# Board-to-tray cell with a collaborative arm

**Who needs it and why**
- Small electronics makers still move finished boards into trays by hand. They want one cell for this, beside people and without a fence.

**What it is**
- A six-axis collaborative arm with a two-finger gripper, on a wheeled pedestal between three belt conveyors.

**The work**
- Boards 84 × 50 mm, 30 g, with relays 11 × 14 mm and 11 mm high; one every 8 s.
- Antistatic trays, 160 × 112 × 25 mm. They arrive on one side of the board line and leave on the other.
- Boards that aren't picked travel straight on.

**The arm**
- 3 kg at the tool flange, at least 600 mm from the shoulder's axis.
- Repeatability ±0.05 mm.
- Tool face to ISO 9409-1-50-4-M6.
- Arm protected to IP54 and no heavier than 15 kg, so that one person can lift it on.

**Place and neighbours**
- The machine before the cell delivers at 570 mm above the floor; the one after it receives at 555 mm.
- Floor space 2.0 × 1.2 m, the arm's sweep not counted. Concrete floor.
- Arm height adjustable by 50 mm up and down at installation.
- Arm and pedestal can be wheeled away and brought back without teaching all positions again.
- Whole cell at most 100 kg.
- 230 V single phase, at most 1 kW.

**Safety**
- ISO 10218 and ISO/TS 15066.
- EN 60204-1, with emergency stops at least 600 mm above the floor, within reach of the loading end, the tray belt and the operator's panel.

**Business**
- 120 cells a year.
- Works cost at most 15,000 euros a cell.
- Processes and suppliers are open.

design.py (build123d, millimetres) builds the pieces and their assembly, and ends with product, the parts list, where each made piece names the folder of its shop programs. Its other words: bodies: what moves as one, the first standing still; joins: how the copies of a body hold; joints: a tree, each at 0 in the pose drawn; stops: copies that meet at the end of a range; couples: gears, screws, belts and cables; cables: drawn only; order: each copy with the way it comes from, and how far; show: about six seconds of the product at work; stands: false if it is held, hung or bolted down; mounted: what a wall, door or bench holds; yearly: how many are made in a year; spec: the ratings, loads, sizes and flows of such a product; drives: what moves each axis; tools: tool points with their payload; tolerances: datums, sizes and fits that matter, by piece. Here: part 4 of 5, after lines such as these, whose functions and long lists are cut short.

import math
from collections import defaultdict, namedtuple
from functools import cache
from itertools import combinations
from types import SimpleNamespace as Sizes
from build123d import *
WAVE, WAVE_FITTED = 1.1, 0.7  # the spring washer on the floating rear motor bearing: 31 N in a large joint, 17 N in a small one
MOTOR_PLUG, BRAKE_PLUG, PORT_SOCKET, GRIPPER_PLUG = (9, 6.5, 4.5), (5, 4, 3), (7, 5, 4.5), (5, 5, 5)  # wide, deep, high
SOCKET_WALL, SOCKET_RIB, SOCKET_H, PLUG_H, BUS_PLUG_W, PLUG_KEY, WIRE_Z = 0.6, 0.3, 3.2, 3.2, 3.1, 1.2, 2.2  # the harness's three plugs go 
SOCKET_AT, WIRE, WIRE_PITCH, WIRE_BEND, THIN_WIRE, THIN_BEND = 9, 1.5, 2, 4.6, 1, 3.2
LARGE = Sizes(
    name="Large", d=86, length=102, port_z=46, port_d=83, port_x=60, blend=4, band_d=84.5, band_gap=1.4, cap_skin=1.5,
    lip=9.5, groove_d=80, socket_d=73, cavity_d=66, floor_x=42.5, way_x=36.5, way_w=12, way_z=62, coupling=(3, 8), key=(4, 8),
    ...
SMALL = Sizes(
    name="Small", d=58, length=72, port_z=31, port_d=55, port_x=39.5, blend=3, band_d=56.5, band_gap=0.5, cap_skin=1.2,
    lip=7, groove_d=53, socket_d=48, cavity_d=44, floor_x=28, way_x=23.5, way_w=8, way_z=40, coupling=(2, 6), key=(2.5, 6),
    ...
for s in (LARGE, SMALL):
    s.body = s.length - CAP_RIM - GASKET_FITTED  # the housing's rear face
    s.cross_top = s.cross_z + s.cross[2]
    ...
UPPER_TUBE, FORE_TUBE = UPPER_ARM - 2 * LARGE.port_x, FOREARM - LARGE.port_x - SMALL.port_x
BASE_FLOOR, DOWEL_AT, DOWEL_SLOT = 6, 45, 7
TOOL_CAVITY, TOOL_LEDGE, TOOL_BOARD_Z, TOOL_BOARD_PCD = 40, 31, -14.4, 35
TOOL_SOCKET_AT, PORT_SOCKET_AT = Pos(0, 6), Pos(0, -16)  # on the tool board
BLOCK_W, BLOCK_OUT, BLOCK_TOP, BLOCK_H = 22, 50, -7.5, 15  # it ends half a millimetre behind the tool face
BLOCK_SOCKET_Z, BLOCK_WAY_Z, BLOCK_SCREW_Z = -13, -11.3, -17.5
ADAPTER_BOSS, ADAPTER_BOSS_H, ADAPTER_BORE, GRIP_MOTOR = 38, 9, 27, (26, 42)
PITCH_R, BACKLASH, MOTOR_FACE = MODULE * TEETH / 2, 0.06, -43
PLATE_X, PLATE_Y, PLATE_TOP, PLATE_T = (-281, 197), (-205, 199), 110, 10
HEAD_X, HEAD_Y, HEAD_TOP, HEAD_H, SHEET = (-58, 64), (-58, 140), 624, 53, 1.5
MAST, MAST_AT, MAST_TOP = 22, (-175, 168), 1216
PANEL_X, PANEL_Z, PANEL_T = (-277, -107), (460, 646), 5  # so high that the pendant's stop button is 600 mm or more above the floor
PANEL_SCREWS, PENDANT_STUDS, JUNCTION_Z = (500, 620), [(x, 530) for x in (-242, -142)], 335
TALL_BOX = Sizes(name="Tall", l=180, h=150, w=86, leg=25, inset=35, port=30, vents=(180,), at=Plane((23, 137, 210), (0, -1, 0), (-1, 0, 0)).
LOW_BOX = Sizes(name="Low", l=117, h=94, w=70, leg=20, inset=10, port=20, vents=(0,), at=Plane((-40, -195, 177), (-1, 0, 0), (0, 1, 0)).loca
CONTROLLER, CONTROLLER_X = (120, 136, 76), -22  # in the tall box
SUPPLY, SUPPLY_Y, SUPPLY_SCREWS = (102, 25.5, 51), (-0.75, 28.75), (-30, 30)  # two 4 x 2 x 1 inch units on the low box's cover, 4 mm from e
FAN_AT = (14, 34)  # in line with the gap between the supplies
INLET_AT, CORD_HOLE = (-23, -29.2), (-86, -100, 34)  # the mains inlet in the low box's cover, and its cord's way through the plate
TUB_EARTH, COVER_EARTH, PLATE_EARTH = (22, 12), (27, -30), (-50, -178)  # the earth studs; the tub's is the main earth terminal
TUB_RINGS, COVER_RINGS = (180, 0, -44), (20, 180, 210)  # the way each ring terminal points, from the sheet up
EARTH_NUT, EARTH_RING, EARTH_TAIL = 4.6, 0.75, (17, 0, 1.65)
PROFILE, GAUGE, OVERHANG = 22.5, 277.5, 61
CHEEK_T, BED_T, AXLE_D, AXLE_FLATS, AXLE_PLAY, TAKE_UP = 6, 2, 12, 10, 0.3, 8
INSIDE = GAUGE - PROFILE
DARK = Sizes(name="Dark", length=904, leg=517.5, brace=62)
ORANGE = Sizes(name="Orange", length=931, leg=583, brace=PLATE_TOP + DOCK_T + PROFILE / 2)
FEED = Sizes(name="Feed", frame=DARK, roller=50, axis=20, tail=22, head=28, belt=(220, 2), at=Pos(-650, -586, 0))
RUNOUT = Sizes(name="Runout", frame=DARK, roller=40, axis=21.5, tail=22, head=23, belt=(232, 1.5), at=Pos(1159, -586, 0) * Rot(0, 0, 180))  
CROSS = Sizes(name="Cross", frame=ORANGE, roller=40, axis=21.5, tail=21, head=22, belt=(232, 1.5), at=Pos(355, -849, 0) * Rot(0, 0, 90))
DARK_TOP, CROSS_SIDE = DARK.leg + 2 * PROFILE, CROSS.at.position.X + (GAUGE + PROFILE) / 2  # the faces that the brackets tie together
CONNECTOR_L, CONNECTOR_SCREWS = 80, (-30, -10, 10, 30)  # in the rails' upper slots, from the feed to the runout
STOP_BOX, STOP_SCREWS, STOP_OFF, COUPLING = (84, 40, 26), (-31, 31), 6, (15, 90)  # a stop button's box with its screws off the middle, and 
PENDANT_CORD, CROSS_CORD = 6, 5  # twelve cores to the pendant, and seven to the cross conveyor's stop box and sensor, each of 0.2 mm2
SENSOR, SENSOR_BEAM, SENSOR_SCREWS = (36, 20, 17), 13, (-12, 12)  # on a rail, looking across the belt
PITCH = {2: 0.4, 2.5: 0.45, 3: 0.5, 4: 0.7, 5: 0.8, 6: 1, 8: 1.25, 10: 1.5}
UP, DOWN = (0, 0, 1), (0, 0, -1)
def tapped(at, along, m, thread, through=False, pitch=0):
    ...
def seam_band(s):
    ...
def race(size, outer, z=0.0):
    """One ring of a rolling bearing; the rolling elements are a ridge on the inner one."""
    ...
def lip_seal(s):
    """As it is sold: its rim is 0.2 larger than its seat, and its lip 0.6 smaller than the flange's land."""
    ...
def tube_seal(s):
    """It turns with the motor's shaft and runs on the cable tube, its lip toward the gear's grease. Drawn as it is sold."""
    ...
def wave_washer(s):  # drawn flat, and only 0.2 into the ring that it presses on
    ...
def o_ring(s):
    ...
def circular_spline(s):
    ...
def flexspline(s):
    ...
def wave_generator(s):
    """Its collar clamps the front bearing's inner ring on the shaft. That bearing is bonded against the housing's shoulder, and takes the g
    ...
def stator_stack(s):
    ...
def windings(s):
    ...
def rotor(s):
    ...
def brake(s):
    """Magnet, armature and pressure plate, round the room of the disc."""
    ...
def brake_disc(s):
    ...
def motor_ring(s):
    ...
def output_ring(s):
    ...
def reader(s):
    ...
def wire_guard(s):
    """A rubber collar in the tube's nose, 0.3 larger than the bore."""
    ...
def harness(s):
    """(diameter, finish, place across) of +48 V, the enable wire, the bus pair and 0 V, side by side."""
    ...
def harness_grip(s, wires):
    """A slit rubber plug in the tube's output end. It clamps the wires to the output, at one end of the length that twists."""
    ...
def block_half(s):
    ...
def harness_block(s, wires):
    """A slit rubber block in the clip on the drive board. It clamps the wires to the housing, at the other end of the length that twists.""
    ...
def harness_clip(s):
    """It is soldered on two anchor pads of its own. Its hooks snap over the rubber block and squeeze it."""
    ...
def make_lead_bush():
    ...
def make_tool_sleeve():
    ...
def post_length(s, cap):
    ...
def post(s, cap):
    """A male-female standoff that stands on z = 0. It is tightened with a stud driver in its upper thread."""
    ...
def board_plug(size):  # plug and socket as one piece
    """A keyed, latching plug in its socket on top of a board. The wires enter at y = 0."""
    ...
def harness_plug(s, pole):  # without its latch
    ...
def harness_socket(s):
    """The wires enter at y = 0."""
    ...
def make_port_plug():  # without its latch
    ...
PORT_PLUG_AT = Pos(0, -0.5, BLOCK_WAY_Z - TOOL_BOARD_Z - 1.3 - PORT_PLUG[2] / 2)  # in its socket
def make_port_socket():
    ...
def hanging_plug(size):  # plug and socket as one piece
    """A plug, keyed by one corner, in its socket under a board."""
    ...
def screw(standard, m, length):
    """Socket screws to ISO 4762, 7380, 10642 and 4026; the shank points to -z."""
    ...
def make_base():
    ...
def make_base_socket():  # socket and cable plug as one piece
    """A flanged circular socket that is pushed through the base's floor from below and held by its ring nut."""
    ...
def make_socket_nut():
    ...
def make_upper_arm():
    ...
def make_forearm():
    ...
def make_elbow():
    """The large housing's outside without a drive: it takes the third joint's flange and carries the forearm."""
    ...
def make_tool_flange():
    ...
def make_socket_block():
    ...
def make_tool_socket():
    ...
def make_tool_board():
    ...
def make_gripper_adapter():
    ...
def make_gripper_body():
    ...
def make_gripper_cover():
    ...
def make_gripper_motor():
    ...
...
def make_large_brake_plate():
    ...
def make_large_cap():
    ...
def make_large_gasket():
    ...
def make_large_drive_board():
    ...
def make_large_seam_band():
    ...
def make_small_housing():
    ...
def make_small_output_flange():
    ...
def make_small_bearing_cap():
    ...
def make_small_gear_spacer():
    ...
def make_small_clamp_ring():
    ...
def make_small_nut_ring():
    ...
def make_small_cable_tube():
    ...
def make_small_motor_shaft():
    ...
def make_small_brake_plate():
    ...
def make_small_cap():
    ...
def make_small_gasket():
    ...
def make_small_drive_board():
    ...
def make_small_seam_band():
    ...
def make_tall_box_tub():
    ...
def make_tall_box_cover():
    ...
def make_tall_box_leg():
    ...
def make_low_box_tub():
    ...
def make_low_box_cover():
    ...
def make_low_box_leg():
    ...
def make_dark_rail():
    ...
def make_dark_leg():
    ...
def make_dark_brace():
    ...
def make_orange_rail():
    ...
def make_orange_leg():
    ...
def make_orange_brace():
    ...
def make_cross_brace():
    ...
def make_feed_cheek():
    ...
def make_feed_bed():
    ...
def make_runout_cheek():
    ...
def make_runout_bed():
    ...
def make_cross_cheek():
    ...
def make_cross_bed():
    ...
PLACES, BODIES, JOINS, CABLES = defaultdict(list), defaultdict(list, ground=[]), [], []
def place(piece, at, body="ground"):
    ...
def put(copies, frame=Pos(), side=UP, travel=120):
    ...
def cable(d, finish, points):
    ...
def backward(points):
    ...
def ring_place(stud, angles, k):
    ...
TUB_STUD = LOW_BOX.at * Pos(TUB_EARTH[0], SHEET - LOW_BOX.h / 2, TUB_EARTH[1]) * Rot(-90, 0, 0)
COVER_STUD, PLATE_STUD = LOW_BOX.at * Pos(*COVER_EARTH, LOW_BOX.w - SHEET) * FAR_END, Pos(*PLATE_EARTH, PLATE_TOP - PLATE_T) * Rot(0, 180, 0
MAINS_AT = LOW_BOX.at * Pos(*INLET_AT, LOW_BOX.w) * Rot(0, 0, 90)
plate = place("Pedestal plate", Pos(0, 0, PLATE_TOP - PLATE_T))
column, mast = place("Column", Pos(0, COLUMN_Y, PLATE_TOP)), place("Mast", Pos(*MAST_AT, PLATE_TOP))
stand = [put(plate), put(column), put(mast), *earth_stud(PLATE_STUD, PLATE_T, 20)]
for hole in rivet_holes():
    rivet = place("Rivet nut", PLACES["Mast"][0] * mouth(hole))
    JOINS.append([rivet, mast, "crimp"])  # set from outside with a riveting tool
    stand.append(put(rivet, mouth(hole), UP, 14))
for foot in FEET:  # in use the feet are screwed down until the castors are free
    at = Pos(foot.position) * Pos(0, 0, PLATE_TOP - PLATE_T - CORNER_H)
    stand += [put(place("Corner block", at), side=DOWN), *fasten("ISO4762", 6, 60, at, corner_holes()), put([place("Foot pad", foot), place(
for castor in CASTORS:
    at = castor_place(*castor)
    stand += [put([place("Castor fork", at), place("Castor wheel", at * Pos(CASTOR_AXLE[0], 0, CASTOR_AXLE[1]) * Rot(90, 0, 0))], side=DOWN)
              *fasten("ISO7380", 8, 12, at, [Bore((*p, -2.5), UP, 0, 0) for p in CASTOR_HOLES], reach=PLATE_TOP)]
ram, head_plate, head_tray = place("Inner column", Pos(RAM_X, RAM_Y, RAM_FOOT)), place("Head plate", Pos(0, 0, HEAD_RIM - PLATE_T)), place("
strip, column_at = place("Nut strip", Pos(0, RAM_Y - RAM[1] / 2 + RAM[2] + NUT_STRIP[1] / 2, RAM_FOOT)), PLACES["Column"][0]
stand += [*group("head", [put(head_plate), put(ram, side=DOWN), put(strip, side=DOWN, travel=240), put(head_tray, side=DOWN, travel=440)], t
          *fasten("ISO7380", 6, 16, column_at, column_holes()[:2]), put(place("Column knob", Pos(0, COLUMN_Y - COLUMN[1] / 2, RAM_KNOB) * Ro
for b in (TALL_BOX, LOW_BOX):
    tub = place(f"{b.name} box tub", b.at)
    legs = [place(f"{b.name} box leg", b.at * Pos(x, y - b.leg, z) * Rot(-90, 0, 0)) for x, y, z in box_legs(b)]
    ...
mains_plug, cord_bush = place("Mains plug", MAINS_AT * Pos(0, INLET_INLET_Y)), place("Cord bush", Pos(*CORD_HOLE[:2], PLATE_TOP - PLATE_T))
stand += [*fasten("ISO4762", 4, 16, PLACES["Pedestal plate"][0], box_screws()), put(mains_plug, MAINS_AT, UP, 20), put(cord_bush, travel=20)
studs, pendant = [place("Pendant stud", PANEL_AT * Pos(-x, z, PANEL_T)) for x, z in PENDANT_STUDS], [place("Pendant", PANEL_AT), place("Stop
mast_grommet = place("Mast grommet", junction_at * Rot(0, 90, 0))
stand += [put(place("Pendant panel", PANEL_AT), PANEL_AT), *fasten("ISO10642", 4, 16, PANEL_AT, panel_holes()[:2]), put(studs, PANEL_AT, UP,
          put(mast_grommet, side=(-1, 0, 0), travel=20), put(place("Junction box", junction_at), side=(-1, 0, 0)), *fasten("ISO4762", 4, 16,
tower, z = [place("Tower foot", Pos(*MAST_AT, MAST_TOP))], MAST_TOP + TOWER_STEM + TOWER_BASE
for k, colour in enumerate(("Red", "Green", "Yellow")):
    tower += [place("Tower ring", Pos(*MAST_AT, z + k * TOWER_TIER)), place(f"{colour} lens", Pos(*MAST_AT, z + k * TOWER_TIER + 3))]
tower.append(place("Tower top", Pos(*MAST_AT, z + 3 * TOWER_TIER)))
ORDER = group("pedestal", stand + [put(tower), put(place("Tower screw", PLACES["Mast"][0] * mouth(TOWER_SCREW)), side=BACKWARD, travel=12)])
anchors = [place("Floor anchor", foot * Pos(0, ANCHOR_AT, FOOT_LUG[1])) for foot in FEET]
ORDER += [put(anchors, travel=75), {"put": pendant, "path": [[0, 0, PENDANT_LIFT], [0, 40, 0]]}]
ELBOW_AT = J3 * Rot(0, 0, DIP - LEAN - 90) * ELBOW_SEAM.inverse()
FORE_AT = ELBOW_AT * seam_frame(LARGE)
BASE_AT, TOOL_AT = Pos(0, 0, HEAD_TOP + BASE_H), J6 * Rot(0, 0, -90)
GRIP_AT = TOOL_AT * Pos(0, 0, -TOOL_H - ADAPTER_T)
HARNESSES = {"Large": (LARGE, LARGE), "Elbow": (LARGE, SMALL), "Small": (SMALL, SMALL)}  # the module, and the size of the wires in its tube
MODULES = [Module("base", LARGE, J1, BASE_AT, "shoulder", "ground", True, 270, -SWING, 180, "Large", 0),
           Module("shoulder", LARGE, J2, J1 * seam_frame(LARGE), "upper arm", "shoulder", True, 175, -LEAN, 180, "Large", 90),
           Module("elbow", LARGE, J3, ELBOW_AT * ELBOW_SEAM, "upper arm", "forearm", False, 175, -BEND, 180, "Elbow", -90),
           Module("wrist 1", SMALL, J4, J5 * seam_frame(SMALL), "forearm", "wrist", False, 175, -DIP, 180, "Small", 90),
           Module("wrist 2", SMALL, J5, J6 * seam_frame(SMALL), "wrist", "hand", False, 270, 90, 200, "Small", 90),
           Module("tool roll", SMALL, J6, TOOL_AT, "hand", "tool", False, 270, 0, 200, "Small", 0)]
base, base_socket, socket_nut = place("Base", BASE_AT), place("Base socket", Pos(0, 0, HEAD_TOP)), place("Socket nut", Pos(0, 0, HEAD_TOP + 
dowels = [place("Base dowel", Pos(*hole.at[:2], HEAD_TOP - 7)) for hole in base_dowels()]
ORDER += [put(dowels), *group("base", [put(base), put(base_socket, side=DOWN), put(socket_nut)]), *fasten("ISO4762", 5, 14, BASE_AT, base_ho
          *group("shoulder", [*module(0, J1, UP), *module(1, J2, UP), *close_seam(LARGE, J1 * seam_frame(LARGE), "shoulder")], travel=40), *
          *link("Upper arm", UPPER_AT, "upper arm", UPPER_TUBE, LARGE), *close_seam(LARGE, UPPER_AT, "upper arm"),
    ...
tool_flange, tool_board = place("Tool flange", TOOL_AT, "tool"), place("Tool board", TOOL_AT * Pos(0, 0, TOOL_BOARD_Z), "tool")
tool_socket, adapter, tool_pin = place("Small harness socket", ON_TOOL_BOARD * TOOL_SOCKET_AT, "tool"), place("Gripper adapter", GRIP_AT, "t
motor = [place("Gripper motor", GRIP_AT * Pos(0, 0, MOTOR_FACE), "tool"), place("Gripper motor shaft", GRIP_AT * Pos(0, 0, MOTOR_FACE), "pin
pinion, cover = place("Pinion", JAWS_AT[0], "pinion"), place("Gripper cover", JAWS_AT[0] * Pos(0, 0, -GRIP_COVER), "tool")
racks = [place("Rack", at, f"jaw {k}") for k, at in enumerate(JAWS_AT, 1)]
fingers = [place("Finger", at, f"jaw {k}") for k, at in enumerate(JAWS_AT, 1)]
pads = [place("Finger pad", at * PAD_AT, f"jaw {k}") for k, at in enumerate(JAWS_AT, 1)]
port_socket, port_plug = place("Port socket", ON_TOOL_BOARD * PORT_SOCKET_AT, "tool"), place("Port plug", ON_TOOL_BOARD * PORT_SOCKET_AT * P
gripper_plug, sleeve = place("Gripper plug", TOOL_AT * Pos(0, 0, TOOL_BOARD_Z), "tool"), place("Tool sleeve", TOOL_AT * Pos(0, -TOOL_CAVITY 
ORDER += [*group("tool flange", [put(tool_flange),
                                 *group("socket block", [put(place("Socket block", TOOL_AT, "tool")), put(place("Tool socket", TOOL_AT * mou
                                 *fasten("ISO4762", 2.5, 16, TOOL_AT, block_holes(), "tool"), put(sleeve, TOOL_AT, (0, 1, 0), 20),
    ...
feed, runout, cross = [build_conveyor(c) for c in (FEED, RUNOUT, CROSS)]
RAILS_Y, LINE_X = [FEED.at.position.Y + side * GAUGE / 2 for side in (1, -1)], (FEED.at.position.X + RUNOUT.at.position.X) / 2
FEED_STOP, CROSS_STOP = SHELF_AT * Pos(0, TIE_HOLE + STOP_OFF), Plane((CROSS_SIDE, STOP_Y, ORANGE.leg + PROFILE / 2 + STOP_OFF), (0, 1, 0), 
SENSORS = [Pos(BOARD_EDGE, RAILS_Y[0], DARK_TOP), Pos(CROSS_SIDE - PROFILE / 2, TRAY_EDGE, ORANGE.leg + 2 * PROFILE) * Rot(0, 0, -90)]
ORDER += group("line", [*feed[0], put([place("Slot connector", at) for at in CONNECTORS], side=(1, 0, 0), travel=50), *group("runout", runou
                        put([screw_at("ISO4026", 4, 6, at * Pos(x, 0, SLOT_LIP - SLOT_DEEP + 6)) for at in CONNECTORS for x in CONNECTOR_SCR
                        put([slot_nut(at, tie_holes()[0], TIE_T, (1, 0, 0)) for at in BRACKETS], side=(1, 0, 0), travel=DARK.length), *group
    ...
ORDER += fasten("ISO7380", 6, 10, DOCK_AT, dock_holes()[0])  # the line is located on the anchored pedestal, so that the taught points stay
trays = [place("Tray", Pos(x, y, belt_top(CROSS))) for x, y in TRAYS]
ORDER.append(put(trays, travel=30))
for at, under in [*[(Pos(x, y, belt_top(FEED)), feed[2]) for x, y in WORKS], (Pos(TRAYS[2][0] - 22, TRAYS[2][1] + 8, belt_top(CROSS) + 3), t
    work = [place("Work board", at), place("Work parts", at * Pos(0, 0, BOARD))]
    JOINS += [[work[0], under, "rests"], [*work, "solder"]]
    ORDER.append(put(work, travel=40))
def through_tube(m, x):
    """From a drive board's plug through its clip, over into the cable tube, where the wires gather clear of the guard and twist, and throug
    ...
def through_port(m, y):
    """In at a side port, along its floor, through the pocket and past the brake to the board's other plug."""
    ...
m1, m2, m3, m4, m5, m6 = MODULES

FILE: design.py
for d, finish, y in harness(SMALL):
    cable(d, finish, through_tube(m3, y) + [("forearm", ELBOW_AT, (0, y, z), UP) for z in (0, LARGE.port_z - 20)] + [("forearm", ELBOW_AT, (20, y, LARGE.port_z), (1, 0, 0))]
          + [("forearm", FORE_AT, (y, 0, FORE_TUBE / 2), UP)] + through_port(m4, y))
    cable(d, finish, through_tube(m4, y) + through_port(m5, y))
    cable(d, finish, through_tube(m5, y) + through_port(m6, y))
    level = TOOL_BOARD_Z + 1 + WIRE_Z
    cable(d, finish, through_tube(m6, y) + [("tool", TOOL_AT, at, heading) for at, heading in (((y, 0, level + WIRE_BEND), DOWN), ((y, WIRE_BEND, level), (0, 1, 0)), ((y, TOOL_SOCKET_AT.position.Y + SOCKET_WALL, level), (0, 1, 0)))])
cable(3, "black plastic", [("tool", TOOL_AT, (0, 0, TOOL_BOARD_Z - GRIPPER_PLUG[2]), DOWN), ("tool", GRIP_AT, (0, 0, MOTOR_FACE + GRIP_MOTOR[1]), DOWN)])
cable(2.9, "black plastic", [("tool", TOOL_AT, (0, y, z), (0, -1, 0)) for y, z in (((PORT_SOCKET_AT * PORT_PLUG_AT).position.Y, BLOCK_WAY_Z), (-35, BLOCK_WAY_Z), (7 - BLOCK_OUT, BLOCK_SOCKET_Z + 1))])  # the tool socket's four wires


def into_box(dx, dz, height):
    """Up through the pedestal's plate, the tall box's grommet and its tie, to the controller's end."""
    b, (x, y, z), face = TALL_BOX, box_port(TALL_BOX), CONTROLLER_X + CONTROLLER[0] / 2
    return [("ground", b.at, at, heading) for at, heading in (*[((x + dx, y + rise, z + dz), (0, 1, 0)) for rise in (-b.leg - PLATE_T - 4, SHEET + 3, height - (x + dx - face))], ((face, y + height, z + dz), (-1, 0, 0)))]


def into_low_box(dx, dz):
    """Up through the plate and the low box's grommet, to the lower supply."""
    x, y, z = box_port(LOW_BOX)
    return in_low_box(*[((x + dx, height, z + dz), NORTH) for height in (y - LOW_BOX.leg - PLATE_T - 4, y + 5, SUPPLY_Y[0] - SUPPLY[1] / 2)])


def lying(*points):
    return [("ground", Pos(), at, heading) for at, heading in points]


def to_drum(c, side=1):
    """From a drum's axle down through the cheek, and in a leg's T-slot to the floor."""
    x, y, z, slot, leg = c.frame.length - c.head, side * (INSIDE - CHEEK_T) / 2, c.frame.leg, stations(c.frame)[1] + PROFILE / 2 - 4.2, side * GAUGE / 2
    return [("ground", c.at, at, heading) for at, heading in (((x, y, z + c.axis - AXLE_FLATS / 2), DOWN), ((x, y, z - 2), DOWN), ((x - 8, leg, z - 36), DOWN), ((slot, leg, z - 80), DOWN),
                                                              ((slot, leg, 18), DOWN), ((slot + 16, leg, 2), (1, 0, 0)), ((slot + 34, leg + side * 18, 2), (0, side, 0)))]


def down_the_feed(x):
    """In the rear T-slot of one of the feed's far legs to the floor."""
    slot = RAILS_Y[0] + PROFILE / 2 - 4.2
    return lying(((x, slot, DARK.leg - 90), DOWN), ((x, slot, 18), DOWN), ((x, slot + 16, 2), NORTH))


def from_sensor(at, side):
    """Out of a sensor's back, and along its rail in the upper side slot."""
    back, slot = SENSOR[1] / 2, PROFILE / 2 - 4.2
    return [("ground", at, point, heading) for point, heading in (((0, back, 6), NORTH), ((side * 12, back + 12, 0), (side * 0.85, 0, -0.53)), ((side * 42, back + 6, -PROFILE / 2), (side, -0.3, 0)), ((side * 75, slot, -PROFILE / 2), (side, 0, 0)))]


def in_low_box(*points):
    return [("ground", LOW_BOX.at, at, heading) for at, heading in points]


def from_tab(tab):
    return [("ground", MAINS_AT, (*tab, -INLET_BEHIND - depth), DOWN) for depth in (INLET_TAB_L, RECEPTACLE_L)]


def to_terminal(x, k=0):
    """Up along the low box's back wall, and level into a terminal of a supply."""
    return in_low_box(((x, SUPPLY_Y[k] - 11, TERMINALS - 7.5), NORTH), ((x, SUPPLY_Y[k] - 3.5, TERMINALS), UP))


def parted(before, x, y, heading, after, d=4, coupling="Cable coupling"):
    """A conveyor's cable with a plug and socket on the floor, where it is parted when the pedestal is wheeled away."""
    at = Plane((x, y, COUPLING[0] / 2), z_dir=heading).location
    ORDER.append(put(place(coupling, at), side=(0, -1, 0) if heading == NORTH else (1, 0, 0), travel=100))
    cable(d, "black rubber", before + [("ground", at, (0, 0, -COUPLING[1] / 2), UP)])
    cable(d, "black rubber", [("ground", at, (0, 0, COUPLING[1] / 2), UP)] + after)


def from_stud(stud, angles=(0,), k=0):
    return [("ground", ring_place(stud, angles, k), EARTH_TAIL, EAST)]


# Under the plate the cables run clear of the castors' sweep; the clips that hold them there are left out
EAST, WEST, NORTH, SOUTH = (1, 0, 0), (-1, 0, 0), (0, 1, 0), (0, -1, 0)
MAST_WAY = [((MAST_AT[0] + dx, MAST_AT[1] + dy, z), DOWN) for dx, dy, z in ((5.5, -5.5, MAST_TOP - 25), (5.5, -5.5, 300), (3, -1, 150), (3, -1, 96))]
cable(8, "black rubber", lying(((0, 0, HEAD_TOP - 20), DOWN), ((0, 0, 96), DOWN), ((-10, 36, 62), (-0.27, 0.96, 0))) + into_box(0, 0, 64))
cable(6, "black rubber", backward(into_low_box(-1.5, 2.7)) + lying(((-97, -148, 72), (-0.7, 0.7, 0)), ((-104, -100, 86), NORTH), ((-104, -30, 86), NORTH), ((-45, 45, 70), (0.7, 0.7, 0))) + into_box(0, 8, 52))
cable(6, "grey rubber", [("ground", MAINS_AT, (0, INLET_INLET_Y, MAINS_TAIL), UP)]  # the mains cord
      + lying(((-52, -58, 148), WEST), ((-64, -58, 148), WEST), ((CORD_HOLE[0], -80, 142), SOUTH), ((*CORD_HOLE[:2], 120), DOWN), ((*CORD_HOLE[:2], 96), DOWN), ((-108, -100, 72), WEST),
              ((-130, -96, 40), DOWN), ((-120, -62, 3), (0.4, 0.9, 0)), ((-104, 0, 3), NORTH), ((-104, 230, 3), NORTH)))
TERMINALS, TERMINAL_X, EARTH_X = LOW_BOX.w - SHEET - SUPPLY[2], {"brown": -45, "blue": -38}, 3  # live, neutral and earth
for colour, tab, pole_in in zip(TERMINAL_X, INLET_TABS, SWITCH_TABS[:2]):  # from the inlet to the switch, and from the switch to the supplies
    loop = ((tab[0] + pole_in[0]) / 2, (tab[1] + pole_in[1]) / 2, -INLET_BEHIND - RECEPTACLE_L - (pole_in[1] - tab[1]) / 2)
    cable(2, f"{colour} plastic", from_tab(tab) + [("ground", MAINS_AT, loop, NORTH)] + backward(from_tab(pole_in)))
for colour, tab in zip(TERMINAL_X, SWITCH_TABS[2:]):
    x, y = TERMINAL_X[colour], INLET_AT[1] + tab[0]
    cable(2, f"{colour} plastic", from_tab(tab) + in_low_box(((x, y, TERMINALS), DOWN), ((x, y + 7.5, TERMINALS - 7.5), NORTH)) + to_terminal(x))
for d, colour, x in (*[(2, *terminal) for terminal in TERMINAL_X.items()], (2.2, "red", 45), (2.2, "white", 38)):  # on to the upper supply: mains, and the two wires that set the outputs in series
    low, high = SUPPLY_Y[0] + 3.5, SUPPLY_Y[1] - 3.5
    cable(d, f"{colour} plastic", in_low_box(((x, low, TERMINALS), DOWN), ((x, low + 8, TERMINALS - 8), NORTH), ((x, high - 8, TERMINALS - 8), NORTH), ((x, high, TERMINALS), UP)))
# The inlet's earth goes to the tub's stud first, under a nut of its own. From there one bond leads to the cover's stud and one to the pedestal's; each supply has its own wire from the cover's.
# Earth wires are green and yellow, and those to the cover have slack for taking it off
cable(2, "green plastic", from_tab(INLET_TABS[2]) + backward(from_stud(TUB_STUD, TUB_RINGS, 0)))
cable(2, "green plastic", from_stud(TUB_STUD, TUB_RINGS, 1) + in_low_box(((51, -36, 24), UP), ((51, -38.5, 53), UP)) + backward(from_stud(COVER_STUD, COVER_RINGS, 0)))
cable(2, "green plastic", from_stud(PLATE_STUD) + lying(((-74, PLATE_EARTH[1], 93.7), WEST), ((-81, -171.5, 93.7), NORTH), ((-81, -164.5, 101), UP)) + into_low_box(2.5, -4.5)[1:2]
      + in_low_box(((41, -38, 30.5), NORTH)) + backward(from_stud(TUB_STUD, TUB_RINGS, 2)))
cable(2, "green plastic", from_stud(COVER_STUD, COVER_RINGS, 1) + in_low_box(*[((EARTH_X, -30, z), DOWN) for z in (49.9, TERMINALS)], ((EARTH_X, -22.5, TERMINALS - 7.5), NORTH)) + to_terminal(EARTH_X))
cable(2, "green plastic", from_stud(COVER_STUD, COVER_RINGS, 2) + in_low_box(*[((6.2, -18, z), DOWN) for z in (44.5, TERMINALS)], ((6.2, -10.5, TERMINALS - 7.5), NORTH)) + to_terminal(EARTH_X, 1))
for colour, x, z in (("red", -30, FAN_AT[1] - 8), ("black", -27, FAN_AT[1] - 6.5)):  # the fan's leads, to a plug on the lower supply's 24 V
    y, wall = FAN_AT[0] + (z - FAN_AT[1] + 7.25) * 2, -LOW_BOX.l / 2
    cable(1.2, f"{colour} plastic", in_low_box(((wall, y, z), EAST), ((wall + 4, y, z - 4), DOWN), ((wall + 4, y, 9), DOWN), ((wall + 8, y, 5), EAST), ((x - 6, y - 2, 5), (0.9, -0.44, 0)), ((x, SUPPLY_Y[0] + 3.5, TERMINALS), UP)))
cable(5, "black rubber", lying(*MAST_WAY, ((-152, 152, 74), (0.8, -0.6, 0)), ((-52, 84, 70), (0.8, -0.6, 0))) + into_box(-6.5, 5.5, 38))
cable(PENDANT_CORD, "black rubber", lying(*[((MAST_AT[0] + dx, MAST_AT[1] + dy, z), heading) for dx, dy, z, heading in (
    (-MAST / 2 - 1.5, -0.8, JUNCTION_Z + 0.3, (3, 1, 0)), (5.7, 5.4, JUNCTION_Z - 19, DOWN), (-2.5, 2, 200, DOWN), (-2.5, 2, 96, DOWN))], ((-150, 156, 68), (0.8, -0.6, 0)), ((-48, 92, 66), (0.8, -0.6, 0))) + into_box(-8, 0, 30))
cable(PENDANT_CORD, "black rubber", lying(((-250, MAST_AT[1] + 27, PANEL_Z[0] + 4), DOWN), ((-250, MAST_AT[1] + 27, 165), DOWN), ((-232, MAST_AT[1] + 13.5, 142), (0.8, -0.6, 0)),
                                          ((-214, MAST_AT[1], 165), UP), ((-214, MAST_AT[1], JUNCTION_Z - 23), UP)))  # the pendant's spiral cord, 2 m when drawn out; its coils are left out
parted(to_drum(FEED) + lying(((190, -385, 2), WEST), ((40, -290, 2), NORTH)), 40, -215, NORTH, lying(((40, -140, 2), NORTH), ((40, -50, 2), NORTH), ((-18, 30, 2), NORTH)) + into_box(8, -2.5, 110))
parted(to_drum(RUNOUT, -1) + lying(((230, -378, 2), WEST), ((190, -378, 2), WEST), ((58, -290, 2), NORTH)), 58, -215, NORTH, lying(((46, -125, 2), NORTH), ((46, -50, 2), NORTH), ((-13, 33, 2), NORTH)) + into_box(4.5, -7, 80))
parted(to_drum(CROSS), 105, 94, WEST, lying(((25, 84, 2), WEST)) + into_box(-2, -8, 50))
FEED_LEGS = [FEED.at.position.X + x for x in stations(DARK)]
parted([("ground", FEED_STOP, (-STOP_BOX[0] / 2, 0, STOP_BOX[2] / 2), WEST)] + lying(((FEED_LEGS[0], RAILS_Y[0] + 48, DARK.leg + 20), DOWN), ((FEED_LEGS[0], RAILS_Y[0] + 36, DARK.leg - 35), (0, -0.5, -0.87))) + down_the_feed(FEED_LEGS[0])
       + lying(((FEED_LEGS[0] + 30, -394, 2), EAST), ((-90, -394, 2), EAST), ((4, -290, 2), NORTH)),
       4, -215, NORTH, lying(((26, -110, 2), NORTH), ((26, -50, 2), NORTH), ((-28, 24, 2), NORTH)) + into_box(6.5, 5.5, 100), coupling="Stop coupling")
parted(from_sensor(SENSORS[0], 1) + lying(((FEED_LEGS[1] - 22, RAILS_Y[0] + 16, 545), (0.7, 0.2, -0.7)), ((FEED_LEGS[1] - 6, RAILS_Y[0] + 16, DARK.leg - 10), (0.2, 0, -1))) + down_the_feed(FEED_LEGS[1])
       + lying(((FEED_LEGS[1] - 28, -396, 2), WEST), ((22, -290, 2), NORTH)),
       22, -215, NORTH, lying(((33, -125, 2), NORTH), ((33, -50, 2), NORTH), ((-23, 27, 2), NORTH)) + into_box(6, 1.2, 90), 3)
# The tray's sensor is plugged into the stop box beside it. Their common cable lies in the rail's upper slot, then in the far leg's.
cable(3, "black rubber", from_sensor(SENSORS[1], -1)[:2] + [("ground", CROSS_STOP, (-STOP_BOX[0] / 2, 0, STOP_BOX[2] / 2), EAST)])
STOP_WAY = [("ground", CROSS_STOP, at, EAST) for at in ((STOP_BOX[0] / 2, 0, STOP_BOX[2] / 2), (85, PROFILE - STOP_OFF, 4), (120, PROFILE - STOP_OFF, -4.2))]
STOP_WAY += lying(*[((CROSS_SIDE + dx, y, ORANGE.leg + PROFILE + dz), heading) for dx, y, dz, heading in ((-4.2, -30, PROFILE / 2, NORTH), (3, 10, PROFILE / 2, NORTH), (3, 38, -15, DOWN), (3, 38, -30, DOWN), (-PROFILE / 2, 38, -68, DOWN))])
parted(STOP_WAY + [(body, frame, (x, y - GAUGE, max(z, CROSS_CORD / 2)), heading) for body, frame, (x, y, z), heading in to_drum(CROSS)[3:]] + lying(*[((x, 112, CROSS_CORD / 2), WEST) for x in (300, 190)]),
       105, 112, WEST, lying(((25, 102, CROSS_CORD / 2), WEST)) + into_box(-6.3, -5.6, 38), CROSS_CORD, "Stop coupling")

def copies(piece, shape):
    return [at * shape for at in PLACES[piece]]


if __name__ == "__main__":
    assembly = Compound(children=[
        *copies("Pedestal plate", make_pedestal_plate()),  # Pedestal plate
        *copies("Column", make_column()),  # Column
        *copies("Mast", make_mast()),  # Mast
        *copies("Earth nut", make_earth_nut()),  # Earth nut
        *copies("Earth ring", make_earth_ring()),  # Earth ring
        *copies("Rivet nut", make_rivet_nut()),  # Rivet nut
        *copies("Corner block", make_corner_block()),  # Corner block
        *copies("Foot pad", make_foot_pad()),  # Foot pad
        *copies("Foot stud", make_foot_stud()),  # Foot stud
        *copies("Floor anchor", make_floor_anchor()),  # Floor anchor
        *copies("Castor fork", make_castor_fork()),  # Castor fork
        *copies("Castor wheel", make_castor_wheel()),  # Castor wheel
        *copies("Inner column", make_inner_column()),  # Inner column
        *copies("Head plate", make_head_plate()),  # Head plate
        *copies("Head tray", make_head_tray()),  # Head tray
        *copies("Nut strip", make_nut_strip()),  # Nut strip
        *copies("Column knob", make_column_knob()),  # Column knob
        *copies("Tall box tub", make_tall_box_tub()),  # Tall box tub
        *copies("Tall box leg", make_tall_box_leg()),  # Tall box leg
        *copies("Handle", make_handle()),  # Handle
        *copies("Tall box grommet", grommet(TALL_BOX)),  # Tall box grommet
        *copies("Tall box cover", make_tall_box_cover()),  # Tall box cover
        *copies("Tall box tie", cable_tie(TALL_BOX)),  # Tall box tie
        *copies("Controller", make_controller()),  # Controller
        *copies("Cover screw", tapping_screw(6.5)),  # Cover screw
        *copies("Low box tub", make_low_box_tub()),  # Low box tub
        *copies("Low box leg", make_low_box_leg()),  # Low box leg
        *copies("Low box grommet", grommet(LOW_BOX)),  # Low box grommet
        *copies("Low box cover", make_low_box_cover()),  # Low box cover
        *copies("Low box tie", cable_tie(LOW_BOX)),  # Low box tie
        *copies("Power supply", make_power_supply()),  # Power supply
        *copies("Fan frame", make_fan_frame()),  # Fan frame
        *copies("Fan rotor", make_fan_rotor()),  # Fan rotor
        *copies("Fan guard", make_fan_guard()),  # Fan guard
        *copies("Fan screw", tapping_screw(16)),  # Fan screw
        *copies("Mains inlet", make_inlet_inlet()),  # Mains inlet
        *copies("Mains switch", make_inlet_rocker()),  # Mains switch
        *copies("Mains plug", make_mains_plug()),  # Mains plug
        *copies("Tab receptacle", make_tab_receptacle()),  # Tab receptacle
        *copies("Cord bush", make_cord_bush()),  # Cord bush
        *copies("Pendant panel", make_pendant_panel()),  # Pendant panel
        *copies("Pendant stud", make_pendant_stud()),  # Pendant stud
        *copies("Pendant", make_pendant()),  # Pendant
        *copies("Stop button", make_stop_button()),  # Stop button
        *copies("Mast grommet", make_mast_grommet()),  # Mast grommet
        *copies("Junction box", make_junction_box()),  # Junction box
        *copies("Tower foot", make_tower_foot()),  # Tower foot
        *copies("Tower ring", make_tower_ring()),  # Tower ring
        *copies("Red lens", make_tower_lens()),  # Red lens
        *copies("Green lens", make_tower_lens()),  # Green lens
        *copies("Yellow lens", make_tower_lens()),  # Yellow lens
        *copies("Tower top", make_tower_top()),  # Tower top
        *copies("Tower screw", tapping_screw(9.5)),  # Tower screw
        *copies("Base", make_base()),  # Base
        *copies("Base socket", make_base_socket()),  # Base socket
        *copies("Socket nut", make_socket_nut()),  # Socket nut
        *copies("Base dowel", dowel(5, 12)),  # Base dowel
        *copies("Large housing", make_large_housing()),  # Large housing
        *copies("Large stator", stator_stack(LARGE)),  # Large stator
        *copies("Large motor shaft", make_large_motor_shaft()),  # Large motor shaft
        *copies("Large rotor", rotor(LARGE)),  # Large rotor
        *copies("Large brake plate", make_large_brake_plate()),  # Large brake plate
        *copies("Large motor bearing outer", race(LARGE.ball, True)),  # Large motor bearing outer
        *copies("Large motor bearing inner", race(LARGE.ball, False)),  # Large motor bearing inner
        *copies("Large tube bearing outer", race(LARGE.tube_ball, True)),  # Large tube bearing outer
        *copies("Large tube bearing inner", race(LARGE.tube_ball, False)),  # Large tube bearing inner
        *copies("Large wave generator", wave_generator(LARGE)),  # Large wave generator
        *copies("Large flexspline", flexspline(LARGE)),  # Large flexspline
        *copies("Large cable tube", make_large_cable_tube()),  # Large cable tube
        *copies("Large nut ring", make_large_nut_ring()),  # Large nut ring
        *copies("Large bearing cap", make_large_bearing_cap()),  # Large bearing cap
        *copies("Large lip seal", lip_seal(LARGE)),  # Large lip seal
        *copies("Large tube seal", tube_seal(LARGE)),  # Large tube seal
        *copies("Large key pin", dowel(*LARGE.key)),  # Large key pin
        *copies("Large output flange", make_large_output_flange()),  # Large output flange
        *copies("Large hub pin", dowel(*LARGE.pin)),  # Large hub pin
        *copies("Large output bearing outer", race(LARGE.cross, True)),  # Large output bearing outer
        *copies("Large output bearing inner", race(LARGE.cross, False)),  # Large output bearing inner
        *copies("Large motor encoder ring", motor_ring(LARGE)),  # Large motor encoder ring
        *copies("Large output encoder ring", output_ring(LARGE)),  # Large output encoder ring
        *copies("Large drive board", make_large_drive_board()),  # Large drive board
        *copies("Large encoder reader", reader(LARGE)),  # Large encoder reader
        *copies("Large harness socket", harness_socket(LARGE)),  # Large harness socket
        *copies("Large plus plug", harness_plug(LARGE, "plus")),  # Large plus plug
        *copies("Large bus plug", harness_plug(LARGE, "bus")),  # Large bus plug
        *copies("Large minus plug", harness_plug(LARGE, "minus")),  # Large minus plug
        *copies("Large harness clip", harness_clip(LARGE)),  # Large harness clip
        *copies("Small harness socket", harness_socket(SMALL)),  # Small harness socket
        *copies("Small plus plug", harness_plug(SMALL, "plus")),  # Small plus plug
        *copies("Small bus plug", harness_plug(SMALL, "bus")),  # Small bus plug
        *copies("Small minus plug", harness_plug(SMALL, "minus")),  # Small minus plug
        *copies("Small harness clip", harness_clip(SMALL)),  # Small harness clip
        *copies("Large harness block", harness_block(*HARNESSES["Large"])),  # Large harness block
        *copies("Large harness grip", harness_grip(*HARNESSES["Large"])),  # Large harness grip
        *copies("Elbow harness block", harness_block(*HARNESSES["Elbow"])),  # Elbow harness block
        *copies("Elbow harness grip", harness_grip(*HARNESSES["Elbow"])),  # Elbow harness grip
        *copies("Small harness block", harness_block(*HARNESSES["Small"])),  # Small harness block
        *copies("Small harness grip", harness_grip(*HARNESSES["Small"])),  # Small harness grip
        *copies("Motor plug", board_plug(MOTOR_PLUG)),  # Motor plug
        *copies("Brake plug", board_plug(BRAKE_PLUG)),  # Brake plug
        *copies("Large wire guard", wire_guard(LARGE)),  # Large wire guard
        *copies("Lead bush", make_lead_bush()),  # Lead bush
        *copies("Large board post", post(LARGE, False)),  # Large board post
        *copies("Large cap post", post(LARGE, True)),  # Large cap post
        *copies("Large stator windings", windings(LARGE)),  # Large stator windings
        *copies("Large wave washer", wave_washer(LARGE)),  # Large wave washer
        *copies("Large brake", brake(LARGE)),  # Large brake
        *copies("Large brake disc", brake_disc(LARGE)),  # Large brake disc
        *copies("Large circular spline", circular_spline(LARGE)),  # Large circular spline
        *copies("Large clamp ring", make_large_clamp_ring()),  # Large clamp ring
        *copies("Large gear spacer", make_large_gear_spacer()),  # Large gear spacer
        *copies("Large gear O-ring", o_ring(LARGE)),  # Large gear O-ring
        *copies("Large cap", make_large_cap()),  # Large cap
        *copies("Large gasket", make_large_gasket()),  # Large gasket
        *copies("Large grey band", seam_band(LARGE)),  # Large grey band
        *copies("Large seam band", make_large_seam_band()),  # Large seam band
        *copies("Upper arm", make_upper_arm()),  # Upper arm
        *copies("Elbow", make_elbow()),  # Elbow
        *copies("Forearm", make_forearm()),  # Forearm
        *copies("Small housing", make_small_housing()),  # Small housing
        *copies("Small stator", stator_stack(SMALL)),  # Small stator
        *copies("Small motor shaft", make_small_motor_shaft()),  # Small motor shaft
        *copies("Small rotor", rotor(SMALL)),  # Small rotor
        *copies("Small brake plate", make_small_brake_plate()),  # Small brake plate
        *copies("Small motor bearing outer", race(SMALL.ball, True)),  # Small motor bearing outer
        *copies("Small motor bearing inner", race(SMALL.ball, False)),  # Small motor bearing inner
        *copies("Small tube bearing outer", race(SMALL.tube_ball, True)),  # Small tube bearing outer
        *copies("Small tube bearing inner", race(SMALL.tube_ball, False)),  # Small tube bearing inner
        *copies("Small wave generator", wave_generator(SMALL)),  # Small wave generator
        *copies("Small flexspline", flexspline(SMALL)),  # Small flexspline
        *copies("Small cable tube", make_small_cable_tube()),  # Small cable tube
        *copies("Small nut ring", make_small_nut_ring()),  # Small nut ring
        *copies("Small bearing cap", make_small_bearing_cap()),  # Small bearing cap
        *copies("Small lip seal", lip_seal(SMALL)),  # Small lip seal
        *copies("Small tube seal", tube_seal(SMALL)),  # Small tube seal
        *copies("Small key pin", dowel(*SMALL.key)),  # Small key pin
        *copies("Small output flange", make_small_output_flange()),  # Small output flange
        *copies("Small hub pin", dowel(*SMALL.pin)),  # Small hub pin
        *copies("Small output bearing outer", race(SMALL.cross, True)),  # Small output bearing outer
        *copies("Small output bearing inner", race(SMALL.cross, False)),  # Small output bearing inner
        *copies("Small motor encoder ring", motor_ring(SMALL)),  # Small motor encoder ring
        *copies("Small output encoder ring", output_ring(SMALL)),  # Small output encoder ring
        *copies("Small drive board", make_small_drive_board()),  # Small drive board
        *copies("Small encoder reader", reader(SMALL)),  # Small encoder reader
        *copies("Small wire guard", wire_guard(SMALL)),  # Small wire guard
        *copies("Small board post", post(SMALL, False)),  # Small board post
        *copies("Small cap post", post(SMALL, True)),  # Small cap post
        *copies("Small stator windings", windings(SMALL)),  # Small stator windings
        *copies("Small wave washer", wave_washer(SMALL)),  # Small wave washer
        *copies("Small brake", brake(SMALL)),  # Small brake
        *copies("Small brake disc", brake_disc(SMALL)),  # Small brake disc
        *copies("Small circular spline", circular_spline(SMALL)),  # Small circular spline
        *copies("Small clamp ring", make_small_clamp_ring()),  # Small clamp ring
        *copies("Small gear spacer", make_small_gear_spacer()),  # Small gear spacer
        *copies("Small gear O-ring", o_ring(SMALL)),  # Small gear O-ring
        *copies("Small cap", make_small_cap()),  # Small cap
        *copies("Small gasket", make_small_gasket()),  # Small gasket
        *copies("Small seam band", make_small_seam_band()),  # Small seam band
        *copies("Tool flange", make_tool_flange()),  # Tool flange
        *copies("Tool board", make_tool_board()),  # Tool board
        *copies("Gripper adapter", make_gripper_adapter()),  # Gripper adapter
        *copies("Tool dowel", dowel(6, 12)),  # Tool dowel
        *copies("Gripper motor", make_gripper_motor()),  # Gripper motor
        *copies("Gripper motor shaft", make_gripper_motor_shaft()),  # Gripper motor shaft
        *copies("Pinion", make_pinion()),  # Pinion
        *copies("Gripper cover", make_gripper_cover()),  # Gripper cover
        *copies("Rack", make_rack()),  # Rack
        *copies("Finger", make_finger()),  # Finger
        *copies("Finger pad", make_finger_pad()),  # Finger pad
        *copies("Port socket", make_port_socket()),  # Port socket
        *copies("Port plug", make_port_plug()),  # Port plug
        *copies("Gripper plug", hanging_plug(GRIPPER_PLUG)),  # Gripper plug
        *copies("Tool sleeve", make_tool_sleeve()),  # Tool sleeve
        *copies("Socket block", make_socket_block()),  # Socket block
        *copies("Tool socket", make_tool_socket()),  # Tool socket
        *copies("Small grey band", seam_band(SMALL)),  # Small grey band
        *copies("Gripper body", make_gripper_body()),  # Gripper body
        *copies("Slot nut", slot_bar(16, [0])),  # Slot nut
        *copies("Dark rail", make_dark_rail()),  # Dark rail
        *copies("Feed cheek", make_feed_cheek()),  # Feed cheek
        *copies("Dark leg", make_dark_leg()),  # Dark leg
        *copies("Dark brace", make_dark_brace()),  # Dark brace
        *copies("Cross brace", make_cross_brace()),  # Cross brace
        *copies("Drum 50 shell", roller_shell(FEED)),  # Drum 50 shell
        *copies("Drum 50 axle", roller_axle(FEED.roller)),  # Drum 50 axle
        *copies("Idler 50 shell", roller_shell(FEED)),  # Idler 50 shell
        *copies("Idler 50 axle", roller_axle()),  # Idler 50 axle
        *copies("Feed belt", belt(FEED)),  # Feed belt
        *copies("Feed bed", make_feed_bed()),  # Feed bed
        *copies("Runout cheek", make_runout_cheek()),  # Runout cheek
        *copies("Drum 40 shell", roller_shell(RUNOUT)),  # Drum 40 shell
        *copies("Drum 40 axle", roller_axle(RUNOUT.roller)),  # Drum 40 axle
        *copies("Idler 40 shell", roller_shell(RUNOUT)),  # Idler 40 shell
        *copies("Idler 40 axle", roller_axle()),  # Idler 40 axle
        *copies("Runout belt", belt(RUNOUT)),  # Runout belt
        *copies("Runout bed", make_runout_bed()),  # Runout bed
        *copies("Orange rail", make_orange_rail()),  # Orange rail
        *copies("Cross cheek", make_cross_cheek()),  # Cross cheek
        *copies("Orange leg", make_orange_leg()),  # Orange leg
        *copies("Orange brace", make_orange_brace()),  # Orange brace
        *copies("Cross belt", belt(CROSS)),  # Cross belt
        *copies("Cross bed", make_cross_bed()),  # Cross bed
        *copies("Slot connector", slot_bar(CONNECTOR_L, CONNECTOR_SCREWS)),  # Slot connector
        *copies("Tie bracket", make_tie_bracket()),  # Tie bracket
        *copies("Dock plate", make_dock_plate()),  # Dock plate
        *copies("Work sensor", make_work_sensor()),  # Work sensor
        *copies("Stop box", make_stop_box()),  # Stop box
        *copies("Nut M4", make_stop_nut()),  # Nut M4
        *copies("Belt stop button", make_stop_button()),  # Belt stop button
        *copies("Cable coupling", make_cable_coupling()),  # Cable coupling
        *copies("Stop coupling", make_cable_coupling()),  # Stop coupling
        *copies("Tray", make_tray()),  # Tray
        *copies("Work board", make_work_board()),  # Work board
        *copies("Work parts", make_work_parts()),  # Work parts
        *copies("Black screw M2.5x8", screw("ISO10642", 2.5, 8)),  # Black screw M2.5x8
        *copies("Black screw M2x12", screw("ISO4762", 2, 12)),  # Black screw M2x12
        *copies("Black screw M3x10", screw("ISO10642", 3, 10)),  # Black screw M3x10
        *copies("Button screw M4x10", screw("ISO7380", 4, 10)),  # Button screw M4x10
        *copies("Button screw M4x14", screw("ISO7380", 4, 14)),  # Button screw M4x14
        *copies("Button screw M4x20", screw("ISO7380", 4, 20)),  # Button screw M4x20
        *copies("Button screw M4x25", screw("ISO7380", 4, 25)),  # Button screw M4x25
        *copies("Button screw M4x6", screw("ISO7380", 4, 6)),  # Button screw M4x6
        *copies("Button screw M4x8", screw("ISO7380", 4, 8)),  # Button screw M4x8
        *copies("Button screw M5x12", screw("ISO7380", 5, 12)),  # Button screw M5x12
        *copies("Button screw M6x10", screw("ISO7380", 6, 10)),  # Button screw M6x10
        *copies("Button screw M6x16", screw("ISO7380", 6, 16)),  # Button screw M6x16
        *copies("Button screw M8x12", screw("ISO7380", 8, 12)),  # Button screw M8x12
        *copies("Cap screw M2.5x16", screw("ISO4762", 2.5, 16)),  # Cap screw M2.5x16
        *copies("Cap screw M2.5x20", screw("ISO4762", 2.5, 20)),  # Cap screw M2.5x20
        *copies("Cap screw M2.5x25", screw("ISO4762", 2.5, 25)),  # Cap screw M2.5x25
        *copies("Cap screw M2.5x8", screw("ISO4762", 2.5, 8)),  # Cap screw M2.5x8
        *copies("Cap screw M2x10", screw("ISO4762", 2, 10)),  # Cap screw M2x10
        *copies("Cap screw M2x4", screw("ISO4762", 2, 4)),  # Cap screw M2x4
        *copies("Cap screw M2x6", screw("ISO4762", 2, 6)),  # Cap screw M2x6
        *copies("Cap screw M3x10", screw("ISO4762", 3, 10)),  # Cap screw M3x10
        *copies("Cap screw M3x30", screw("ISO4762", 3, 30)),  # Cap screw M3x30
        *copies("Cap screw M3x45", screw("ISO4762", 3, 45)),  # Cap screw M3x45
        *copies("Cap screw M3x6", screw("ISO4762", 3, 6)),  # Cap screw M3x6
        *copies("Cap screw M3x8", screw("ISO4762", 3, 8)),  # Cap screw M3x8
        *copies("Cap screw M4x16", screw("ISO4762", 4, 16)),  # Cap screw M4x16
        *copies("Cap screw M4x20", screw("ISO4762", 4, 20)),  # Cap screw M4x20
        *copies("Cap screw M5x14", screw("ISO4762", 5, 14)),  # Cap screw M5x14
        *copies("Cap screw M6x60", screw("ISO4762", 6, 60)),  # Cap screw M6x60
        *copies("Countersunk screw M2x6", screw("ISO10642", 2, 6)),  # Countersunk screw M2x6
        *copies("Countersunk screw M3x8", screw("ISO10642", 3, 8)),  # Countersunk screw M3x8
        *copies("Countersunk screw M4x16", screw("ISO10642", 4, 16)),  # Countersunk screw M4x16
        *copies("Set screw M2.5x3", screw("ISO4026", 2.5, 3)),  # Set screw M2.5x3
        *copies("Set screw M3x20", screw("ISO4026", 3, 20)),  # Set screw M3x20
        *copies("Set screw M4x6", screw("ISO4026", 4, 6)),  # Set screw M4x6
        *copies("White screw M2x8", screw("ISO10642", 2, 8)),  # White screw M2x8
        *copies("White screw M3x8", screw("ISO10642", 3, 8)),  # White screw M3x8
    ])


def pose(seconds, angles, **more):
    return {"move": {**{m.joint: angle for m, angle in zip(MODULES, angles)}, **more}, "seconds": seconds}


OVER_BOARD, AT_BOARD = (-6.3, 17.5, -16.5, 1, 0, 2.3), (-6.3, 26.9, -13.9, 13, 0, 2.3)
OVER_TRAY, IN_TRAY = (31.7, 8.6, -13, -4.4, 0, -35.7), (31.7, 15.4, -8.5, 6.9, 0, -35.7)  # the board lies lengthwise in the middle of the tray
SHOW = [pose(0.9, OVER_BOARD, **{"feed drum": 360}), pose(0.5, AT_BOARD), {"move": {"gripper": 68.7}, "seconds": 0.3}, pose(0.5, OVER_BOARD),  # picks a board by a relay
        pose(1.1, (10, -18, -12, -60, 45, -60)),  # tips it up for inspection
        pose(1.1, OVER_TRAY), pose(0.5, IN_TRAY), {"move": {"gripper": 0}, "seconds": 0.3}, pose(0.4, OVER_TRAY),  # lays it in a tray
        pose(0.9, (0, 0, 0, 0, 0, 0), **{"cross drum": -360, "runout drum": -360})]

YEARLY = 120
HUB_SET = ("nut ring", "clamp ring", "output flange")  # their pin holes are reamed together, with the bought flexspline between them
ALU, ALU_SHEET, STEEL = "aluminium 6061-T6", "aluminium 5052-H32", "mild steel S235"
ORANGE_PAINT, WHITE_PAINT, PALE_PAINT, GREY_PAINT = "#ee6a10 paint", "#f0f0ee paint", "#dededc paint", "#66666a paint"
BLACK_ANODISED = "#1c1c1e anodised aluminium"


def made(name, material, finish, folder=None):
    return {name: {"folder": folder or name.lower().replace(" ", "_"), "material": material, "finish": finish}}


def bought(what, parts, **more):
    """A bought unit: each of its pieces with material, finish and grams."""
    return {name: {"bought": what, "material": material, "finish": finish, "grams": grams, **more} for name, (material, finish, grams) in parts.items()}


def female(holes, length=None):
    return [{"male": False, "d": h.tap, "pitch": h.pitch, "from": list(h.at), "to": list(Vector(h.at) + Vector(h.along) * (length or h.thread))} for h in holes]


def male(d, pitch, z0, z1):
    return [{"male": True, "d": d, "pitch": pitch, "from": [0, 0, z0], "to": [0, 0, z1]}]

def module_pieces(s, gear, motor, brake_name, balls, grams):
    n, size, g = s.name, lambda sizes: " x ".join(map(str, sizes)), iter(grams)
    steel = lambda finish="bright steel": ("bearing steel", finish, next(g))
    posts = {f"{n} {name} post": {"bought": f"male-female hexagon standoff M{s.post_m} x {post_length(s, cap):g}, {s.post_af} across flats, brass", "material": "brass", "finish": "nickel",
                                  "threads": male(s.post_m, PITCH[s.post_m], 0, -s.plate_t - 2 * s.post_m) + female([tapped((0, 0, post_length(s, cap)), DOWN, s.post_m, 7)])} for name, cap in (("board", False), ("cap", True))}
    return {**made(f"{n} housing", ALU, ORANGE_PAINT), **made(f"{n} output flange", "alloy steel 42CrMo4", "blackened steel"), **made(f"{n} bearing cap", "aluminium 7075-T6", "aluminium"),
            **made(f"{n} gear spacer", "aluminium 7075-T6", "aluminium"), **made(f"{n} clamp ring", "alloy steel 42CrMo4", "blackened steel"), **made(f"{n} nut ring", "steel C45", "blackened steel"),
            **made(f"{n} cable tube", "stainless steel 420", "stainless steel"), **made(f"{n} motor shaft", "alloy steel 42CrMo4", "blackened steel"), **made(f"{n} brake plate", ALU, "aluminium"),
            **made(f"{n} cap", ALU, WHITE_PAINT), **made(f"{n} gasket", "foam", "#e8e8e6 plastic"), **made(f"{n} drive board", "FR4", "green"),
            **made(f"{n} seam band", "silicone", "#ebe7e4 plastic"), **made(f"{n} grey band", "silicone", "#c4c4c6 plastic", f"{n.lower()}_seam_band"), **posts,
            **bought(gear, {f"{n} circular spline": ("cast iron", "grey steel", next(g)), f"{n} flexspline": ("alloy steel", "bright steel", next(g)), f"{n} wave generator": steel()}),
            **bought(motor, {f"{n} stator": ("laminated silicon steel", "steel", next(g)), f"{n} stator windings": ("copper, potted", "copper", next(g)), f"{n} rotor": ("steel ring with neodymium magnets", "nickel", next(g))}),
            **bought(brake_name, {f"{n} brake": ("steel", "zinc steel", next(g)), f"{n} brake disc": ("friction lining on steel", "dark grey plastic", next(g))}),
            **bought(f"crossed roller bearing {size(s.cross)}", {f"{n} output bearing outer": steel(), f"{n} output bearing inner": steel()}),
            **bought(f"sealed ball bearing {balls[0]}, {size(s.ball)}", {f"{n} motor bearing outer": steel(), f"{n} motor bearing inner": steel()}),
            **bought(f"sealed ball bearing {balls[1]}, {size(s.tube_ball)}", {f"{n} tube bearing outer": steel(), f"{n} tube bearing inner": steel()}),
            **bought(f"magnetic encoder ring {s.ring_d}, absolute 19 bit", {f"{n} motor encoder ring": ("steel", "dark grey steel", next(g))}),
            **bought(f"magnetic encoder ring {s.ring_seat - 1}, absolute 19 bit", {f"{n} output encoder ring": ("steel", "dark grey steel", next(g))}),
            **bought(f"two-track encoder reader {s.ring_d + 2}, 19 bit, SPI, 3.3 V, solder-on module", {f"{n} encoder reader": ("FR4", "black plastic", next(g))}),
            **bought(f"rotary shaft seal {size(s.seal)}, NBR", {f"{n} lip seal": ("rubber NBR", "black rubber", next(g))}),
            **bought(f"rotary shaft seal {size(s.tube_seal)}, FKM", {f"{n} tube seal": ("rubber FKM", "black rubber", 0.04 * s.tube_seal[1])}),
            **bought(f"hardened dowel pin ISO 8734, {size(s.key)}", {f"{n} key pin": ("hardened steel", "bright steel", round(0.0062 * s.key[0] ** 2 * s.key[1], 2))}),
            **bought(f"rubber wire guard for a {s.tube[0] - 2 * s.tube[1]:g} mm bore", {f"{n} wire guard": ("rubber NBR", "black rubber", 0.2)}),
            **bought(f"hardened dowel pin ISO 8734, {size(s.pin)}", {f"{n} hub pin": ("hardened steel", "bright steel", round(0.0062 * s.pin[0] ** 2 * s.pin[1], 2))}),
            **bought(f"wave spring washer for a {s.ball[1]} mm bearing seat, strip 0.3, {s.waves} waves, {WAVE} high", {f"{n} wave washer": ("spring steel", "blackened steel", 0.3)}, flexible=True),
            **bought(f"low board socket for three keyed plugs, 60 V, two poles of {s.amps} A and three of 2 A", {f"{n} harness socket": ("PA6", "white plastic", 0.03 * s.amps)}),
            **{k: v for pole, finish in (("plus", "red plastic"), ("minus", "black plastic")) for k, v in bought(f"keyed single-pole crimp plug, {pole}, 60 V {s.amps} A", {f"{n} {pole} plug": ("PA6", finish, 0.02 * s.amps)}).items()},
            **bought(f"keyed three-pole crimp plug, {s.socket[1] - 2 * SOCKET_WALL:g} long, 60 V 2 A", {f"{n} bus plug": ("PA6", "white plastic", 0.15)}),
            **bought(f"solder-down cable clip, {2 * block_half(s):g} wide inside", {f"{n} harness clip": ("PA6", "black plastic", 0.1)}, flexible=True),
            f"{n} gear O-ring": {"bought": f"ORING {s.gear_d}x{s.cord}", "material": "rubber NBR"}}


PIECES = {
    **module_pieces(LARGE, "strain wave reducer, high-torque cup component set 20, hollow wave generator, 100 to 1, 52 N m", "frameless torque motor 70 x 10, bore 40, 0.75 N m, 48 V, with thermistor",
                    "thin spring-applied brake 1.2 N m, 48 V 6 W, 62 x 9.5", ("6706 C3", "6702 C3"), (120, 40, 84, 89, 103, 72, 135, 12, 71, 49, 4, 4, 2, 2, 11, 3, 3, 4)),
    **module_pieces(SMALL, "strain wave reducer, flat cup component set 14, 100 to 1, 5.4 N m", "frameless torque motor 44 x 8, bore 22, 0.18 N m, 48 V, with thermistor",
                    "thin spring-applied brake 0.3 N m, 48 V 4 W, 42 x 8.5", ("6704 C3", "679 C3"), (31, 9, 20, 31, 33, 22, 52, 4, 24, 16, 3, 3, 1, 1, 5, 1.5, 1.5, 1.5)),
    **{f"{name} harness grip": {"bought": f"slit sealing insert for a {s.tube[0] - 2 * s.tube[1]:g} mm bore, wires of {wires.power_wire} and {WIRE}", "material": "rubber NBR", "finish": "black rubber"} for name, (s, wires) in HARNESSES.items()},
    **{f"{name} harness block": {"bought": f"slit clip insert {2 * block_half(s):g} wide, wires of {wires.power_wire} and {WIRE}", "material": "rubber NBR", "finish": "black rubber"} for name, (s, wires) in HARNESSES.items()},
    **bought("keyed plug in its board socket, 60 V, three poles of 12 A and two of 1 A", {"Motor plug": ("PA6", "white plastic", 0.5)}),
    **bought("keyed two-pole plug in its board socket, pitch 2, 60 V 1 A", {"Brake plug": ("PA6", "white plastic", 0.1)}),
    **bought("keyed four-pole plug in its board socket, 30 V 2 A", {"Gripper plug": ("PA6", "white plastic", 0.2)}),
    **bought("side-entry board socket, four poles, 30 V 1 A", {"Port socket": ("PA6", "white plastic", 0.2)}),
    **bought("keyed four-pole crimp plug, pitch 1, 30 V 1 A", {"Port plug": ("PA6", "white plastic", 0.1)}),
    "Tool sleeve": {"bought": "slit silicone sleeve bush 3.5 x 6, cut to length", "material": "silicone", "finish": "white plastic"},
    "Lead bush": {"bought": "slit insulating bush 6 x 7 x 3.5", "material": "PA6", "finish": "white plastic"},
    **made("Base", ALU, "aluminium"), **made("Upper arm", ALU, WHITE_PAINT), **made("Forearm", ALU, WHITE_PAINT), **made("Elbow", ALU, ORANGE_PAINT),
    **made("Tool flange", ALU, "aluminium"), **made("Socket block", ALU, "aluminium"), **made("Tool board", "FR4", "green"),
    "Base socket": {"bought": "circular panel socket M16 with its cable plug, 2 x 20 A and three signal poles, 60 V", "material": "brass", "finish": "nickel", "grams": 45, "threads": male(16, 1, 2, BASE_FLOOR + 7)},
